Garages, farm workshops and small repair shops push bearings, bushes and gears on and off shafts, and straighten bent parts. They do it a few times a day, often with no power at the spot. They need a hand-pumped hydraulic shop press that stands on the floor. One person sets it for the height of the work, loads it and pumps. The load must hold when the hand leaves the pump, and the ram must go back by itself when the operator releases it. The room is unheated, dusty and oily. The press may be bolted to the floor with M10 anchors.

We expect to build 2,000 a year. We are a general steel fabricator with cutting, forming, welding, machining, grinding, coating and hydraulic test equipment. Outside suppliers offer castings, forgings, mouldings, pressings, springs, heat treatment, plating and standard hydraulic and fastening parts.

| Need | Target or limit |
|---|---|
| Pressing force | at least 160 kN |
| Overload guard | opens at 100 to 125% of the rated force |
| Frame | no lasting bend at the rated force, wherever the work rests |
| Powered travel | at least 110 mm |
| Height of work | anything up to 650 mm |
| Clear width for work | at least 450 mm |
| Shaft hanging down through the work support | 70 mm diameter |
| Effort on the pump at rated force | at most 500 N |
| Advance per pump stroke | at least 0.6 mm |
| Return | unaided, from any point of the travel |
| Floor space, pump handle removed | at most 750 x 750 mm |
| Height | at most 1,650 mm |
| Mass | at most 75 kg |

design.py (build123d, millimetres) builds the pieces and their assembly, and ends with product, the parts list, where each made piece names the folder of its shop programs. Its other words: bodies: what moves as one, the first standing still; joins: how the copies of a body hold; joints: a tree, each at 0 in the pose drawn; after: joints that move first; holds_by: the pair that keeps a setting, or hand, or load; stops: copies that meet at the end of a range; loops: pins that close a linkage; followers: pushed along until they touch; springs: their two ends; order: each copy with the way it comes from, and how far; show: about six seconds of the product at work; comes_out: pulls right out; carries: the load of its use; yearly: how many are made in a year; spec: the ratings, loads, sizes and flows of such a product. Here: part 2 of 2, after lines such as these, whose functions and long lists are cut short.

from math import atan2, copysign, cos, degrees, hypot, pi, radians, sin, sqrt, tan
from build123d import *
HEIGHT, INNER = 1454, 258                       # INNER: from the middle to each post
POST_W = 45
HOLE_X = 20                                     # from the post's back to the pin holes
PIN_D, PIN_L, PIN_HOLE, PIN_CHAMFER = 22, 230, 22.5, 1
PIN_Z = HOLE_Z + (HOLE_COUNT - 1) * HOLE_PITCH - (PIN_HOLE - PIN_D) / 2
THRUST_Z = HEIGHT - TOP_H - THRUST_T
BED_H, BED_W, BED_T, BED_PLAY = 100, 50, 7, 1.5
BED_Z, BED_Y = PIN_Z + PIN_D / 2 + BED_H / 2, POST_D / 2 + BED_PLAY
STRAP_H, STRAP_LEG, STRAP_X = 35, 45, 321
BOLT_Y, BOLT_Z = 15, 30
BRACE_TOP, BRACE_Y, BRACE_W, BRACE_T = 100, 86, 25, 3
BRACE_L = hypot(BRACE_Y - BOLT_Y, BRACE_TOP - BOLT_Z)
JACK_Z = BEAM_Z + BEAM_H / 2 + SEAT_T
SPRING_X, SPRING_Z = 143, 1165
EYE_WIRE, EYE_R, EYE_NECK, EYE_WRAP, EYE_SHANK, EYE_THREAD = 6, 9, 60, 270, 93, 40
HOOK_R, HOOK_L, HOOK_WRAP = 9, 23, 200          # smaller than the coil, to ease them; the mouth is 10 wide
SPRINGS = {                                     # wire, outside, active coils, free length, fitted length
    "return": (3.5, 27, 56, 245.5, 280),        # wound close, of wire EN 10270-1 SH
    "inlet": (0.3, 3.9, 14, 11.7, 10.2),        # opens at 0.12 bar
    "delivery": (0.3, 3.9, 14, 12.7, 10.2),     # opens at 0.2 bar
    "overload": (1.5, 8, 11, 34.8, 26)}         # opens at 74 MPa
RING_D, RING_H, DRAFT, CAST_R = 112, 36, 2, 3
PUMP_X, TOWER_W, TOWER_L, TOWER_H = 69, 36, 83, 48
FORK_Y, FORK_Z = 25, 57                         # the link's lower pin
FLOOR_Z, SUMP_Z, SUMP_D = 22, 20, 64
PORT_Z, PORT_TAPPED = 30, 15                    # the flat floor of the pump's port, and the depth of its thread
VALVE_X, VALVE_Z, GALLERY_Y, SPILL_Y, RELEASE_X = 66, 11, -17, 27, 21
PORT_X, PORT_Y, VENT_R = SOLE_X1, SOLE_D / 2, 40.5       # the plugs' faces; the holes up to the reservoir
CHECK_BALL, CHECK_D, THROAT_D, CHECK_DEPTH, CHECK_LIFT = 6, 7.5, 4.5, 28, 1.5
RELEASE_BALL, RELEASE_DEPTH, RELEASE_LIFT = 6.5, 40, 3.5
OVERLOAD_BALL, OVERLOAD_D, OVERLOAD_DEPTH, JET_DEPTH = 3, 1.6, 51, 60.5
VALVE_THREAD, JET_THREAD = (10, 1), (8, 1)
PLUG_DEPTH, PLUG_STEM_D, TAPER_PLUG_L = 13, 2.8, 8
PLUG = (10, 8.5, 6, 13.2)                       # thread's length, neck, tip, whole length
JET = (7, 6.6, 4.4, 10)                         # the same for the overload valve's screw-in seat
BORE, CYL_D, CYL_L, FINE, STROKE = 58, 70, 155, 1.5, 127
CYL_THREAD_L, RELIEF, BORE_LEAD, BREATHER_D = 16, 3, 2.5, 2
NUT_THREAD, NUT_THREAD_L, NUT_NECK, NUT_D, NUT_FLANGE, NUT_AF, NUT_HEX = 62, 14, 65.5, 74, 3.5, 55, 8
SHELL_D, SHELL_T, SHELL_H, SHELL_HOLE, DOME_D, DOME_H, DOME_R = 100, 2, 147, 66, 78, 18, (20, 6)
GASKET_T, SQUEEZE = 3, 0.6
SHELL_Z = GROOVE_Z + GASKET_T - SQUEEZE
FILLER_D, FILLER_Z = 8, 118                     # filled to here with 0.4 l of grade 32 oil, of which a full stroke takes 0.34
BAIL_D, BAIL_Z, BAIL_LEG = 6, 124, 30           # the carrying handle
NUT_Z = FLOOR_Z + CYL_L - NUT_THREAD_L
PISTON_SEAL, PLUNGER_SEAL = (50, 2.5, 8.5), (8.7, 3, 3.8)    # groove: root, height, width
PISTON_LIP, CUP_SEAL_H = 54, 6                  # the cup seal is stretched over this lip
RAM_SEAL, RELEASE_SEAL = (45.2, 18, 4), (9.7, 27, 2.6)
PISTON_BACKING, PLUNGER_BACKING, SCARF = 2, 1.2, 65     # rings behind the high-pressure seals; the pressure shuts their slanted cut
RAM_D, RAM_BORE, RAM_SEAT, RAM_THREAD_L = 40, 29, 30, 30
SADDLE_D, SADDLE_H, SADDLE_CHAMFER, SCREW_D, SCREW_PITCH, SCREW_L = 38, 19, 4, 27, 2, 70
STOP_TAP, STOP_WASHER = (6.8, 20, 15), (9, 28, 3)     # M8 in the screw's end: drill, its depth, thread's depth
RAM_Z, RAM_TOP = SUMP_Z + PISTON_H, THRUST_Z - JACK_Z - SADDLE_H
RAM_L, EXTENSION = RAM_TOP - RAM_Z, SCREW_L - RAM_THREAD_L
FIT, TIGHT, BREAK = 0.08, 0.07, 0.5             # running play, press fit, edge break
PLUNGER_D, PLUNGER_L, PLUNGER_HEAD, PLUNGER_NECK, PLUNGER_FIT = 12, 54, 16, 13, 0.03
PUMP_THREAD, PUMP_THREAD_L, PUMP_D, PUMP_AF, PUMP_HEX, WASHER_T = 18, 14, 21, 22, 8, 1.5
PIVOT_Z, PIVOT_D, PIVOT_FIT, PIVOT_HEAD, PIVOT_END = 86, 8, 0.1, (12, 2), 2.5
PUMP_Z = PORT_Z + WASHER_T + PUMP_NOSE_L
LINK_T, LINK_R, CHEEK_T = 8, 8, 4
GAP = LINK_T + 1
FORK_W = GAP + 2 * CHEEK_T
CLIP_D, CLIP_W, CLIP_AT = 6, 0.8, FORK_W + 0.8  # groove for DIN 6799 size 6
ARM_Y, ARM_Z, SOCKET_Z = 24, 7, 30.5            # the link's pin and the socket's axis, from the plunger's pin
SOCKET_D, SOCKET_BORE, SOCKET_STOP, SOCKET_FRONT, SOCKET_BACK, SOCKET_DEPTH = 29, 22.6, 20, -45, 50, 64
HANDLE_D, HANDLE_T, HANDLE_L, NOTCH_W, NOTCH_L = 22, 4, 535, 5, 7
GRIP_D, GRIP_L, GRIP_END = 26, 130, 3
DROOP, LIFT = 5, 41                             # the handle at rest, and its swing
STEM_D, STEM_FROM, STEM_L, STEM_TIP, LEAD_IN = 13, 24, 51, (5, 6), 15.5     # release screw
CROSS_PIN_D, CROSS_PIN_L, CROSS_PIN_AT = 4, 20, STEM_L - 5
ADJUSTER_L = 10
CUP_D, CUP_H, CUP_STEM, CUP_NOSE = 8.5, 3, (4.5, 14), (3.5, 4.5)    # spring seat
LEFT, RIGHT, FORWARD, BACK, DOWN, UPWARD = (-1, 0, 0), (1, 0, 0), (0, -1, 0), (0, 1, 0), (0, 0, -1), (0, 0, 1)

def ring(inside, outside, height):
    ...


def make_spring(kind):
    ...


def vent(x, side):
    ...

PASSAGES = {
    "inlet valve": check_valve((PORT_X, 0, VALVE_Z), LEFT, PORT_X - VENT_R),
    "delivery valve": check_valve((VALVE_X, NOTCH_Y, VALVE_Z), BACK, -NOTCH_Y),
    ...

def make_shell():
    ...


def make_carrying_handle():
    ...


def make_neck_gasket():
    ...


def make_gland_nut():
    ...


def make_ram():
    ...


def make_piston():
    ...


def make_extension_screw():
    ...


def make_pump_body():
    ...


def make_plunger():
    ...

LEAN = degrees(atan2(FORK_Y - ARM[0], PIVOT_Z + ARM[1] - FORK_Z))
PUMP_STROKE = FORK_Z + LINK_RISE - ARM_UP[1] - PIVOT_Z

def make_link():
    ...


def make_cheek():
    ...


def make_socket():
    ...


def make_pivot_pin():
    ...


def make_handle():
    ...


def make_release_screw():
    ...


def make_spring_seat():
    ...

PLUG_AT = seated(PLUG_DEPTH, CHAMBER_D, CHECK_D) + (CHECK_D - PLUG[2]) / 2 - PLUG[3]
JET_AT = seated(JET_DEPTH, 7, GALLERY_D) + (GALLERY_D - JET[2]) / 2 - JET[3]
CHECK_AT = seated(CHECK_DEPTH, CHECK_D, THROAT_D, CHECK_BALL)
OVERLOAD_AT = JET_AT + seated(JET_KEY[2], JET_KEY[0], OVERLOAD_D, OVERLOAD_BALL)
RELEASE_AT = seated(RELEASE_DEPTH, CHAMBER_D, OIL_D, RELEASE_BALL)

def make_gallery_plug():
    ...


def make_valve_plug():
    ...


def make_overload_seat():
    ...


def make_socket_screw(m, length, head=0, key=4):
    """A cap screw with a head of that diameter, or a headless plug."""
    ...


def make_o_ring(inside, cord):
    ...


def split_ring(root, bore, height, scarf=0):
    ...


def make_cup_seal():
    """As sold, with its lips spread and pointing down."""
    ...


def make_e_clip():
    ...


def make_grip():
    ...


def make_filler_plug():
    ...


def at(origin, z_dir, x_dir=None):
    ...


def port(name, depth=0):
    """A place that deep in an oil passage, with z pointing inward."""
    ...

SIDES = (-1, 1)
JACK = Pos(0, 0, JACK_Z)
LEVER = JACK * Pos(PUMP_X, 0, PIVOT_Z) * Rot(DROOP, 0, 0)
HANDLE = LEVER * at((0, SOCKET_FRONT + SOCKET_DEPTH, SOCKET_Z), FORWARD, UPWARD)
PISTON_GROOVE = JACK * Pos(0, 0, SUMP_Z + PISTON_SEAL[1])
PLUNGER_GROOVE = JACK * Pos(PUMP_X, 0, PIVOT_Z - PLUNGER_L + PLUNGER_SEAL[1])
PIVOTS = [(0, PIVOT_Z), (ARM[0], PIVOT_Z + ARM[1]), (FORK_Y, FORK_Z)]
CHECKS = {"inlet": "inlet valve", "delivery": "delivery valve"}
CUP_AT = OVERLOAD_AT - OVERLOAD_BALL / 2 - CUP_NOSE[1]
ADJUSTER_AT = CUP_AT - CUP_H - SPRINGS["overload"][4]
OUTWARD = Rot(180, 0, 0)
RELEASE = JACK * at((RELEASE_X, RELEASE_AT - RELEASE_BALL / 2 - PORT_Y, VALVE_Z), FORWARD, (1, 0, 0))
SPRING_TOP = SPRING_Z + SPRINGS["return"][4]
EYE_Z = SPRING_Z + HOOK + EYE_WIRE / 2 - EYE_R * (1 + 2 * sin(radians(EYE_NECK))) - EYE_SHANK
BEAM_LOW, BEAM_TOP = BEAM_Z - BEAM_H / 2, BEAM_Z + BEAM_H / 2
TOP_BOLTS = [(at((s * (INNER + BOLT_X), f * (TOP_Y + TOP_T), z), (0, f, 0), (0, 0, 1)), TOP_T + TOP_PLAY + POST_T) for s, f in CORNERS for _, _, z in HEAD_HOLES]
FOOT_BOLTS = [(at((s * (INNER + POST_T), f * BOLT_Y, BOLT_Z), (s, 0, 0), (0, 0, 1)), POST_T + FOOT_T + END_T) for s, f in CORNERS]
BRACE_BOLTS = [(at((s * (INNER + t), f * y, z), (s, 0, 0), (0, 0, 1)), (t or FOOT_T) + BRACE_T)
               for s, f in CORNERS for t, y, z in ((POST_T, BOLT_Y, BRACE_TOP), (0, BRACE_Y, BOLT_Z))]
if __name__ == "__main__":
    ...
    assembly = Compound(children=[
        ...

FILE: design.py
        JACK * Pos(0, 0, SHELL_Z) * make_shell(),  # Shell-1
        JACK * Pos(0, 0, SHELL_Z + BAIL_Z) * make_carrying_handle(),  # Carrying handle-1
        JACK * at((0, SHELL_D / 2, SHELL_Z + FILLER_Z), BACK) * make_filler_plug(),  # Filler plug-1
        JACK * Pos(0, 0, SHELL_Z + SHELL_H - SQUEEZE / 2) * make_neck_gasket(),  # Neck gasket-1

        JACK * Pos(0, 0, NUT_Z) * make_gland_nut(),  # Gland nut-1
        JACK * Pos(0, 0, NUT_Z + RAM_SEAL[1] + RAM_SEAL[2] / 2) * make_o_ring(39.5, 3),  # Ram seal-1
        JACK * Pos(0, 0, RAM_Z) * make_ram(),  # Ram-1
        JACK * Pos(0, 0, SUMP_Z) * make_piston(),  # Piston-1
        PISTON_GROOVE * Pos(0, 0, PISTON_SEAL[2] - PISTON_BACKING - CUP_SEAL_H) * make_cup_seal(),  # Piston seal-1
        PISTON_GROOVE * Pos(0, 0, PISTON_SEAL[2] - PISTON_BACKING) * split_ring(PISTON_SEAL[0], BORE, PISTON_BACKING, SCARF),  # Piston backing ring-1
        JACK * Pos(0, 0, RAM_TOP) * make_extension_screw(),  # Extension screw-1
        JACK * at((0, 0, RAM_TOP - SCREW_L), DOWN) * ring(*STOP_WASHER),  # Stop washer-1
        JACK * at((0, 0, RAM_TOP - SCREW_L - STOP_WASHER[2]), DOWN) * make_socket_screw(8, 16, head=13, key=6),  # Stop screw-1
        JACK * Pos(PUMP_X, 0, PORT_Z) * ring(12.2, 15.9, WASHER_T),  # Pump washer-1
        JACK * Pos(PUMP_X, 0, PUMP_Z) * make_pump_body(),  # Pump body-1
        JACK * Pos(PUMP_X, 0, PIVOT_Z) * make_plunger(),  # Plunger-1
        PLUNGER_GROOVE * Pos(0, 0, 1.3) * make_o_ring(8.5, 2),  # Plunger seal-1
        PLUNGER_GROOVE * Pos(0, 0, PLUNGER_SEAL[2] - PLUNGER_BACKING) * split_ring(PLUNGER_SEAL[0], PLUNGER_D, PLUNGER_BACKING, SCARF),  # Plunger backing ring-1
        JACK * Pos(PUMP_X, FORK_Y, FORK_Z) * Rot(LEAN, 0, 0) * at((-LINK_T / 2, 0, 0), (1, 0, 0), BACK) * make_link(),  # Link-1
        *[LEVER * at((x, 0, 0), (1, 0, 0), BACK) * make_cheek() for x in (-FORK_W / 2, GAP / 2)],  # Cheek
        LEVER * at((0, SOCKET_BACK, SOCKET_Z), FORWARD) * make_socket(),  # Socket-1
        *[JACK * at((PUMP_X + FORK_W / 2, y, z), LEFT) * make_pivot_pin() for y, z in PIVOTS],  # Pivot pin
        *[JACK * at((PUMP_X + FORK_W / 2 - CLIP_AT - 0.05, y, z), LEFT, DOWN) * make_e_clip() for y, z in PIVOTS],  # Clip
        HANDLE * make_handle(),  # Handle-1
        HANDLE * Pos(0, 0, HANDLE_L + GRIP_END - GRIP_L) * make_grip(),  # Grip-1
        *[port(valve, CHECK_AT) * Sphere(CHECK_BALL / 2) for valve in CHECKS.values()],  # Check ball
        port("inlet valve", PLUG_AT + PLUG[3]) * make_spring("inlet"),  # Inlet spring-1
        port("delivery valve", PLUG_AT + PLUG[3]) * make_spring("delivery"),  # Delivery spring-1
        *[port(valve, PLUG_AT) * make_valve_plug() for valve in CHECKS.values()],  # Valve plug
        port("gallery", PLUG_AT) * make_gallery_plug(),  # Gallery plug-1
        port("overload valve", JET_AT) * make_overload_seat(),  # Overload seat-1
        port("overload valve", OVERLOAD_AT) * Sphere(OVERLOAD_BALL / 2),  # Overload ball-1
        port("overload valve", CUP_AT) * OUTWARD * make_spring_seat(),  # Spring seat-1
        port("overload valve", ADJUSTER_AT) * make_spring("overload"),  # Overload spring-1
        port("overload valve", ADJUSTER_AT - ADJUSTER_L) * OUTWARD * make_socket_screw(10, ADJUSTER_L, key=5),  # Adjusting screw-1
        *[port(name) * OUTWARD * make_socket_screw(10, TAPER_PLUG_L, key=5) for name in ("overload valve", "spill gallery")],  # Taper plug
        port("release valve", RELEASE_AT) * Sphere(RELEASE_BALL / 2),  # Release ball-1
        RELEASE * make_release_screw(),  # Release screw-1
        RELEASE * Pos(0, 0, RELEASE_SEAL[1] + RELEASE_SEAL[2] / 2) * make_o_ring(9.5, 2),  # Release seal-1
        RELEASE * Pos(0, 0, CROSS_PIN_AT) * at((-CROSS_PIN_L / 2, 0, 0), RIGHT) * split_ring(2.4, CROSS_PIN_D, CROSS_PIN_L),  # Cross pin-1
    ])


def copies(name, count):
    return [f"{name}-{i + 1}" for i in range(count)]


def one(*names):
    return [f"{name}-1" for name in names]


def put(names, way, travel):
    return {"put": names, "from": way, "travel": travel}


def group(name, first, *steps):
    return {"group": name, "steps": [{"put": first}, *steps]}


def bolted(kind, bolts, sidestep=0):
    """Bolts from outside, then washers and nuts from behind; in a post these come in by its open side."""
    steps = []
    for piece, travel in (("bolt", 41), ("washer", -24), ("nut", -22)):
        for i, (head, _) in enumerate(bolts):
            path = [travel * head.z_axis.direction] + [(copysign(sidestep, head.position.X), 0, 0)] * (sidestep > 0 > travel)
            steps.append({"put": [f"{kind} {piece}-{i + 1}"], "path": path})
    return steps


def point(x, y, z):
    """A place on the jack, in the press's frame."""
    return [x, y, JACK_Z + z]


def thread(male, d, pitch, z0, z1, x=0, y=0):
    return {"male": male, "d": d, "pitch": pitch, "from": [x, y, z0], "to": [x, y, z1]}

def port_threads(mouth, way, steps):
    return [{"male": False, "d": tapped[0], "pitch": tapped[1], "from": Vector(mouth) + start * Vector(way), "to": Vector(mouth) + tapped[2] * Vector(way)}
            for start, (_, _, tapped) in zip([0] + [step[1] for step in steps], steps) if tapped]


S235, S355, C45, ALLOY = "mild steel S235", "structural steel S355", "steel C45", "alloy steel 42CrMo4"
BLACK, GLOSS, ZINC, BRIGHT = "#1f1e23 paint", "black paint", "zinc steel", "steel"
MADE = [
    (S355, BLACK, "Post", "Top channel", "Thrust plate", "Bed channel", "Bed rib", "Bed wall", "Bridge", "Ram beam", "Jack plate", "Nose"),
    (S235, BLACK, "Foot", "Brace", "Spreader", "End plate", "Locator", "Spring anchor", "Bed strap", "Bed tie", "Guide shoe"),
    (ALLOY, BLACK, "Press plate"), (ALLOY, ZINC, "Bed pin", "Pivot pin"), (S355, ZINC, "Eye bolt", "Handle"),
    ("ductile iron", GLOSS, "Base"), ("steel DC01", GLOSS, "Shell"), (S355, GLOSS, "Carrying handle", "Link", "Cheek", "Socket"),
    (C45, GLOSS, "Gland nut"), (ALLOY, "blackened steel", "Ram", "Extension screw", "Pump body", "Valve plug", "Gallery plug"),
    (C45, "blackened steel", "Release screw"),
    (ALLOY, BRIGHT, "Cylinder", "Plunger", "Overload seat"), (C45, BRIGHT, "Piston", "Spring seat"),
    ("spring steel", BLACK, "Return spring"), ("spring steel", BRIGHT, "Inlet spring", "Delivery spring", "Overload spring"),
    ("rubber NBR", "black rubber", "Foot gasket", "Neck gasket")]

THREADS = {
    "Base": [thread(False, CYL_D, FINE, FLOOR_Z, RING_H), thread(False, PUMP_THREAD, FINE, TOWER_H - PORT_TAPPED, TOWER_H, PUMP_X),
             *[t for passage in PASSAGES.values() for t in port_threads(*passage)]],
    "Valve plug": [thread(True, *VALVE_THREAD, 0, PLUG[0])], "Gallery plug": [thread(True, *VALVE_THREAD, 0, PLUG[0])],
    "Overload seat": [thread(True, *JET_THREAD, 0, JET[0])],
    "Cylinder": [thread(True, CYL_D, FINE, 0, CYL_THREAD_L), thread(False, NUT_THREAD, FINE, CYL_L - NUT_THREAD_L, CYL_L)],
    "Gland nut": [thread(True, NUT_THREAD, FINE, 0, NUT_THREAD_L)],
    "Ram": [thread(False, SCREW_D, SCREW_PITCH, RAM_L - RAM_THREAD_L, RAM_L)],
    "Extension screw": [thread(True, SCREW_D, SCREW_PITCH, -SCREW_L, 0)],
    "Pump body": [thread(True, PUMP_THREAD, FINE, -PUMP_THREAD_L, 0)],
    "Eye bolt": [thread(True, 6, 1, 0, EYE_THREAD)],
    "Release screw": [thread(True, *VALVE_THREAD, STEM_TIP[1], STEM_FROM)]}
PIECES = {name: {"folder": name.lower().replace(" ", "_"), "material": material, "finish": finish} for material, finish, *names in MADE for name in names}
for name, threads in THREADS.items():
    PIECES[name]["threads"] = threads
for name, standard in {
        "Top bolt": "ISO4017 M16x40", "Top nut": "ISO4032 M16",
        "Foot bolt": "ISO4017 M12x35", "Foot washer": "ISO7089 M12", "Foot nut": "ISO4032 M12",
        "Brace bolt": "ISO4017 M10x25", "Brace washer": "ISO7089 M10", "Brace nut": "ISO4032 M10",
        "Eye washer": "ISO7089 M6", "Eye nut": "ISO7040 M6", "Stop screw": "ISO4762 M8x16",
        "Clip": "DIN6799 6", "Check ball": "BALL 6", "Overload ball": "BALL 3", "Release ball": "BALL 6.5"}.items():
    PIECES[name] = {"bought": standard}
for name, size in {"Ram seal": "39.5x3", "Release seal": "9.5x2"}.items():
    PIECES[name] = {"bought": f"ORING {size}", "material": "rubber NBR"}     # 70 Shore; the ram seal, a wiper, 60
PIECES |= {
    "Jack screw": {"bought": "ISO4762 M8x16", "finish": "blackened steel"},
    "Stop washer": {"bought": "washer ISO 7094 M8, 9 x 28 x 3", "material": S235, "finish": ZINC},
    "Top washer": {"bought": "small washer ISO 7092 M16, 17 x 28 x 2.5", "material": C45, "finish": ZINC},
    "Pump washer": {"bought": "sealing washer DIN 7603 A 12 x 16 x 1.5", "material": "copper", "finish": "copper"},
    "Piston seal": {"bought": "polyurethane U-cup piston seal 58 x 50 x 6, 95 Shore A, 700 bar with its back-up ring", "material": "TPU", "finish": "#2a6fb0 rubber"},
    "Cylinder seal": {"bought": "polyurethane O-ring 59 x 2.5, 92 Shore A", "material": "TPU", "finish": "#2a6fb0 rubber"},
    "Plunger seal": {"bought": "polyurethane O-ring 8.5 x 2, 92 Shore A", "material": "TPU", "finish": "#2a6fb0 rubber"},
    "Piston backing ring": {"bought": "scarf-cut back-up ring 50 x 58 x 2", "material": "PA6", "finish": "white plastic", "flexible": True},
    "Plunger backing ring": {"bought": "scarf-cut back-up ring 8.7 x 12 x 1.2", "material": "PA6", "finish": "white plastic", "flexible": True},
    # These two see only the reservoir. They are conical and go in with thread sealant; they are drawn parallel
    "Taper plug": {"bought": "taper sealing plug DIN 906 M10x1", "material": C45, "finish": "blackened steel",
                   "threads": [thread(True, *VALVE_THREAD, 0, -TAPER_PLUG_L)]},
    "Adjusting screw": {"bought": "socket set screw DIN 913 M10x1 x 10, with a locking patch", "material": C45, "finish": "blackened steel",
                   "threads": [thread(True, *VALVE_THREAD, 0, -ADJUSTER_L)]},
    "Cross pin": {"bought": "slotted spring pin ISO 8752 4 x 20", "material": "spring steel", "finish": "blackened steel"},
    "Filler plug": {"bought": "oil filler plug for an 8 mm hole, neck 9", "material": "rubber NBR", "finish": "black rubber"},
    "Grip": {"bought": "push-on handle grip 22 x 130", "material": "TPE", "finish": "#55555e rubber"}}

ALONG_HANDLE = tuple(HANDLE.z_axis.direction)
BEAM_PARTS = one("Ram beam", "Jack plate", "Nose") + copies("Guide shoe", 2)
BRACE_EDGE = BRACE_TOP + (BRACE_W / 2 * BRACE_L - (BED_Y - BOLT_Y) * (BRACE_TOP - BOLT_Z)) / (BRACE_Y - BOLT_Y)
BED_DROP = BED_Z - BED_H / 2 - BRACE_EDGE       # with its pins out, the bed goes down until its channels meet the braces
RATING = 178000                                 # 20 short tons
BAR = round(10 * RATING / (pi * BORE ** 2 / 4))
EYES = ("left eye", "right eye")
EYE_DROP = EYE_Z + EYE_SHANK + 2 - BEAM_TOP     # until the eye's neck meets the beam
PINS_OUT = {"left pin": PIN_L, "right pin": PIN_L}

product = {
    "name": "20 ton hydraulic shop press",
    "yearly": 2000,
    "pieces": PIECES,
    "bodies": {
        "frame": copies("Post", 2),
        "screw": one("Extension screw", "Stop washer", "Stop screw"),
        "ram": one("Ram", "Piston", "Piston seal", "Piston backing ring"),
        "jack": BEAM_PARTS + copies("Jack screw", 2) + copies("Valve plug", 2) + copies("Taper plug", 2)
        + one("Base", "Cylinder seal", "Cylinder", "Foot gasket", "Shell", "Carrying handle", "Filler plug", "Neck gasket", "Gland nut", "Ram seal", "Pump washer",
              "Pump body", "Adjusting screw", "Gallery plug", "Overload seat", "Inlet spring", "Delivery spring", "Overload spring") + ["Pivot pin-3", "Clip-3"],
        **{eye: [f"Eye {piece}-{i + 1}" for piece in ("bolt", "washer", "nut")] for i, eye in enumerate(EYES)},
        "plunger": one("Plunger", "Plunger seal", "Plunger backing ring"),
        # All three pivot pins float in their eyes between head and clip; each is listed with its outer eyes
        "lever": ["Socket-1", *copies("Cheek", 2), *copies("Pivot pin", 2), *copies("Clip", 2)],
        "handle": one("Handle", "Grip"),
        "link": ["Link-1"],
        "release screw": one("Release screw", "Release seal", "Cross pin"),
        "release ball": ["Release ball-1"], "inlet ball": ["Check ball-1"], "delivery ball": ["Check ball-2"],
        "overload ball": one("Overload ball", "Spring seat"),
        "bed": copies("Bed channel", 2) + copies("Bed rib", 2) + copies("Bed wall", 2) + copies("Bed strap", 2) + copies("Bed tie", 2) + copies("Press plate", 2),
        "left pin": ["Bed pin-1"], "right pin": ["Bed pin-2"]},
    "joins": [     # all welds are MIG fillets
        *[[a, b, "weld"] for a in one("Bridge", "Thrust plate") + copies("Spring anchor", 2) for b in copies("Top channel", 2)],
        *[[a, b, "weld"] for a in copies("Bed strap", 2) + copies("Bed tie", 2) for b in copies("Bed channel", 2)],
        *[[f"Bed {a}-{i}", f"Bed channel-{i}", "weld"] for a in ("rib", "wall") for i in (1, 2)],
        *[[a, "Ram beam-1", "weld"] for a in BEAM_PARTS[1:]],
        *[[a, "Spreader-1", "weld"] for a in copies("End plate", 2)],
        *[[a, "Socket-1", "weld"] for a in copies("Cheek", 2)],
        *[[a, "Thrust plate-1", "weld"] for a in one("Bridge", "Locator")], ["Carrying handle-1", "Shell-1", "weld"],
        *[[a, b, "rests"] for a in copies("Press plate", 2) for b in copies("Bed channel", 2)],
        ["Stop screw-1", "Extension screw-1", "glue"],     # on their thread, with thread locker
        ["Piston-1", "Ram-1", "press"], ["Cross pin-1", "Release screw-1", "press"], ["Grip-1", "Handle-1", "press"], ["Filler plug-1", "Shell-1", "snap"]],
    "joints": [
        # The springs keep the saddle on the thrust plate, so running the extension screw out lowers the whole jack.
        # It turns with 2 N m at most, by any 5 mm rod in the saddle's holes
        {"name": "take-up", "type": "slide", "on": "frame", "moves": "ram", "at": [0, 0, THRUST_Z], "axis": DOWN, "range": [0, EXTENSION]},
        {"name": "extension", "type": "screw", "on": "ram", "moves": "screw", "at": point(0, 0, RAM_TOP), "axis": UPWARD, "pitch": SCREW_PITCH,
         "range": [0, 360 * EXTENSION / SCREW_PITCH]},
        {"name": "stroke", "type": "slide", "on": "ram", "moves": "jack", "at": point(0, 0, RAM_Z), "axis": DOWN, "range": [0, STROKE], "holds_by": "load"},
        # Each eye bolt hangs in its spring and carries the beam on its nut. The nut runs 11 down or 20 up its thread
        # to set the spring's pull; it is listed as fast on the bolt
        *[{"name": eye, "type": "slide", "on": "jack", "moves": eye, "at": [s * SPRING_X, 0, BEAM_LOW], "axis": DOWN, "range": [0, EYE_DROP]}
          for s, eye in zip(SIDES, EYES)],
        {"name": "plunger", "type": "slide", "on": "jack", "moves": "plunger", "at": point(PUMP_X, 0, PUMP_Z), "axis": UPWARD, "range": [0, PUMP_STROKE]},
        {"name": "pump", "type": "hinge", "on": "plunger", "moves": "lever", "at": point(PUMP_X, *PIVOTS[0]), "axis": LEFT,
         "range": [0, LIFT], "holds_by": "hand"},
        # The handle cocks in its socket and holds there by friction; it is drawn out to turn the release screw
        {"name": "handle", "type": "slide", "on": "lever", "moves": "handle", "at": HANDLE.position, "axis": ALONG_HANDLE,
         "range": [0, SOCKET_DEPTH], "comes_out": True},
        {"name": "link", "type": "hinge", "on": "jack", "moves": "link", "at": point(PUMP_X, *PIVOTS[2]), "axis": RIGHT},
        # The release screw holds its ball on the seat; backed off a turn, it lets the oil lift the ball and run back to the reservoir
        {"name": "release", "type": "screw", "on": "jack", "moves": "release screw", "at": RELEASE.position, "axis": FORWARD, "pitch": 1,
         "range": [0, 360 * 18], "comes_out": True},
        {"name": "release ball", "type": "slide", "on": "jack", "moves": "release ball", "at": port("release valve", RELEASE_AT).position, "axis": FORWARD,
         "range": [0, RELEASE_LIFT], "after": {"release": 360 * RELEASE_LIFT}, "holds_by": "load"},
        *[{"name": kind, "type": "slide", "on": "jack", "moves": f"{kind} ball", "at": port(valve, CHECK_AT).position, "axis": -Vector(PASSAGES[valve][1]),
           "range": [0, CHECK_LIFT], "holds_by": "load"} for kind, valve in CHECKS.items()],
        {"name": "overload", "type": "slide", "on": "jack", "moves": "overload ball", "at": port("overload valve", OVERLOAD_AT).position, "axis": BACK,
         "range": [0, 0.8], "holds_by": "load"},
        # The bed is lifted by hand, one end at a time, and set down on its pins in any of the seven pairs of holes; the lift is left out
        *[{"name": pin, "type": "slide", "on": "frame", "moves": pin, "at": [s * (INNER + HOLE_X), 0, PIN_Z], "axis": FORWARD,
           "range": [0, out], "comes_out": True} for s, (pin, out) in zip(SIDES, PINS_OUT.items())],
        {"name": "bed", "type": "slide", "on": "frame", "moves": "bed", "at": [0, 0, BED_Z], "axis": DOWN, "range": [0, BED_DROP],
         "after": PINS_OUT, "holds_by": ["Bed pin-1", "Bed channel-1"]}],
    "stops": [
        *[{"joint": eye, "at": 0, "between": [f"Eye washer-{i + 1}", "Ram beam-1"]} for i, eye in enumerate(EYES)],
        *[{"joint": kind, "at": CHECK_LIFT, "between": [f"Check ball-{i + 1}", f"Valve plug-{i + 1}"]} for i, kind in enumerate(CHECKS)],
        {"joint": "plunger", "at": 0, "between": ["Plunger-1", "Pump body-1"]}, {"joint": "handle", "at": 0, "between": ["Handle-1", "Socket-1"]},
        {"joint": "stroke", "at": 0, "between": ["Piston-1", "Base-1"]}, {"joint": "stroke", "at": STROKE, "between": ["Piston-1", "Gland nut-1"]},
        {"joint": "extension", "at": 360 * EXTENSION / SCREW_PITCH, "between": ["Stop washer-1", "Ram-1"]},
        {"joint": "pump", "at": 0, "between": ["Plunger-1", "Pump body-1"]}, {"joint": "pump", "at": LIFT, "between": ["Cheek-1", "Base-1"]}],
    "loops": [{"between": ["link", "lever"], "at": point(PUMP_X, *PIVOTS[1]), "axis": RIGHT}],
    "followers": [{"joint": "take-up", "between": ["Extension screw-1", "Thrust plate-1"], "toward": -1}],
    "springs": [
        *[{"copy": f"Return spring-{i + 1}", "from": [EYES[i], [s * SPRING_X, 0, SPRING_Z]], "to": ["frame", [s * SPRING_X, 0, SPRING_TOP]]}
          for i, s in enumerate(SIDES)],
        *[{"copy": f"{kind.title()} spring-1", "from": ["jack", port(valve, PLUG_AT + PLUG[3]).position],
           "to": [f"{kind} ball", port(valve, PLUG_AT + PLUG[3] + SPRINGS[kind][4]).position]} for kind, valve in CHECKS.items()],
        {"copy": "Overload spring-1", "from": ["jack", port("overload valve", ADJUSTER_AT).position],
         "to": ["overload ball", port("overload valve", CUP_AT - CUP_H).position]}],
    "order": [
        group("spreader", ["Spreader-1"], put(["End plate-1"], LEFT, 20), put(["End plate-2"], RIGHT, 20)),
        group("top beam", ["Top channel-1"], put(["Bridge-1", *copies("Spring anchor", 2)], BACK, 20), put(["Top channel-2"], BACK, 20),
              put(["Thrust plate-1"], DOWN, 20), put(["Locator-1"], DOWN, 20)),
        group("bed", ["Bed channel-1"], put(copies("Bed tie", 2), BACK, 20), put(["Bed channel-2"], BACK, 20),
              put(["Bed rib-1"], FORWARD, 60), put(["Bed rib-2"], BACK, 60), put(["Bed wall-1"], FORWARD, 20), put(["Bed wall-2"], BACK, 20),
              put(["Bed strap-1"], LEFT, 40), put(["Bed strap-2"], RIGHT, 40)),
        group("ram beam", ["Ram beam-1"], put(["Nose-1"], DOWN, 40), put(["Guide shoe-1"], LEFT, 20), put(["Guide shoe-2"], RIGHT, 20),
              put(["Jack plate-1"], UPWARD, 20)),
        group("shell", ["Shell-1"], put(["Carrying handle-1"], BACK, 60)),
        group("lever", ["Socket-1"], put(copies("Cheek", 2), DOWN, 20)),
        group("ram", ["Ram-1"], put(["Extension screw-1"], UPWARD, 80), put(["Stop washer-1"], DOWN, 100), put(["Stop screw-1"], DOWN, 120),
              put(["Piston-1"], DOWN, 20), put(["Piston backing ring-1"], DOWN, 15), put(["Piston seal-1"], DOWN, 15)),
        group("gland", ["Gland nut-1"], put(["Ram seal-1"], UPWARD, 20)),
        group("plunger", ["Plunger-1"], put(["Plunger backing ring-1"], DOWN, 10), put(["Plunger seal-1"], DOWN, 10)),
        group("release screw", ["Release screw-1"], put(["Cross pin-1"], RIGHT, 20), put(["Release seal-1"], BACK, 35)),
        group("jack", ["Base-1"], put(["Check ball-1"], RIGHT, 35), put(["Inlet spring-1"], RIGHT, 30), put(["Gallery plug-1", "Valve plug-1", "Taper plug-2"], RIGHT, 25),
              put(["Check ball-2"], FORWARD, 35), put(["Delivery spring-1"], FORWARD, 30), put(["Valve plug-2"], FORWARD, 25),
              *[put([name], BACK, 65) for name in one("Overload seat", "Overload ball", "Spring seat", "Overload spring", "Adjusting screw", "Taper plug")],
              put(["Release ball-1"], FORWARD, 50), put(["@release screw"], FORWARD, 45),
              put(one("Cylinder seal", "Foot gasket", "Pump washer"), UPWARD, 50), put(one("Cylinder", "Pump body"), UPWARD, 50), put(["@ram"], UPWARD, 170),
              put(["@plunger"], UPWARD, 50), put(["Link-1"], UPWARD, 30), put(["@lever"], UPWARD, 30),
              put(copies("Pivot pin", 3), RIGHT, 25), put(copies("Clip", 3), UPWARD, 10),
              put(["@shell"], UPWARD, 190), put(["Neck gasket-1"], UPWARD, 40), put(["@gland"], UPWARD, 60), put(["Filler plug-1"], BACK, 10)),
        # The jack is then filled, and bled by pumping with the release open; its overload valve is set under load before that valve's plug goes in for good
        group("handle", ["Handle-1"], put(["Grip-1"], ALONG_HANDLE, GRIP_L + 10)),
        {"put": ["@spreader"]}, put(["Foot-1"], LEFT, 30), put(["Foot-2"], RIGHT, 30), put(copies("Post", 2), UPWARD, 60), *bolted("Foot", FOOT_BOLTS),
        put(["Brace-1", "Brace-2"], RIGHT, 30), put(["Brace-3", "Brace-4"], LEFT, 30), *bolted("Brace", BRACE_BOLTS),
        put(copies("Bed pin", 2), FORWARD, PIN_L), put(["@bed"], UPWARD, 680),
        put(["@ram beam"], UPWARD, 450), put(copies("Eye bolt", 2), UPWARD, 60), put(copies("Eye washer", 2), DOWN, 25), put(copies("Eye nut", 2), DOWN, 25),
        put(["@jack"], UPWARD, 30), {"put": copies("Jack screw", 2), "path": [(0, 0, 20), (-40, 0, 0)]},
        put(["@top beam"], UPWARD, 150), *bolted("Top", TOP_BOLTS, POST_W),
        # Each spring is hooked into its eye, drawn up through the open top beam and hooked sideways over its anchor; the stretch is left out
        {"put": copies("Return spring", 2), "path": [(0, 0, HOOK_R + BREAK), (2 * HOOK_R, 0, 0), (0, 0, 300)]},
        put(copies("Press plate", 2), UPWARD, 20), put(["@handle"], ALONG_HANDLE, SOCKET_DEPTH + 10)],
    "show": [
        *[step for i in range(1, 5) for step in ({"move": {"pump": LIFT, "inlet": CHECK_LIFT, "delivery": 0}, "seconds": 0.5},
                                                 {"move": {"pump": 0, "inlet": 0, "delivery": CHECK_LIFT, "stroke": STROKE * i / 4}, "seconds": 0.5})],
        {"move": {"delivery": 0, "release": 360, "release ball": 1}, "seconds": 0.5}, {"move": {"stroke": 0}, "seconds": 1.2},
        {"move": {"release": 0, "release ball": 0}, "seconds": 0.4}],
    # The nose exerts this load, so it closes through the posts, in tension, and the top beam; the feet carry only weight
    "carries": [{"on": copies("Press plate", 2), "newtons": RATING}],
    "spec": {
        "size": [2 * STRAP_X, None, HEIGHT],
        "work": [{"drive": "pump", "by": "arm", "out": "plunger", "travel": PUMP_STROKE, "newtons": RATING * (PLUNGER_D / BORE) ** 2}],
        "loads": [{"joint": "stroke", "newtons": RATING}, {"in": "Cylinder-1", "bar": BAR}, {"in": "Pump body-1", "bar": BAR}, {"joint": "pump", "newtons": 450}],
        "flows": [
            {"of": "oil", "bar": BAR, "in": point(VENT_R, 0, RING_H - 3), "out": point(RELEASE_X, GALLERY_Y, VALVE_Z),
             "open": {"inlet": CHECK_LIFT, "delivery": CHECK_LIFT}, "shut": {"inlet": 0, "delivery": 0}},
            {"of": "oil", "bar": BAR, "in": point(RELEASE_X, GALLERY_Y, VALVE_Z), "out": point(*vent(RELEASE_X, -1)[:2], RING_H - 3),
             "open": {"release": 360 * RELEASE_LIFT, "release ball": RELEASE_LIFT}, "shut": {"release": 0, "release ball": 0}}]},
}
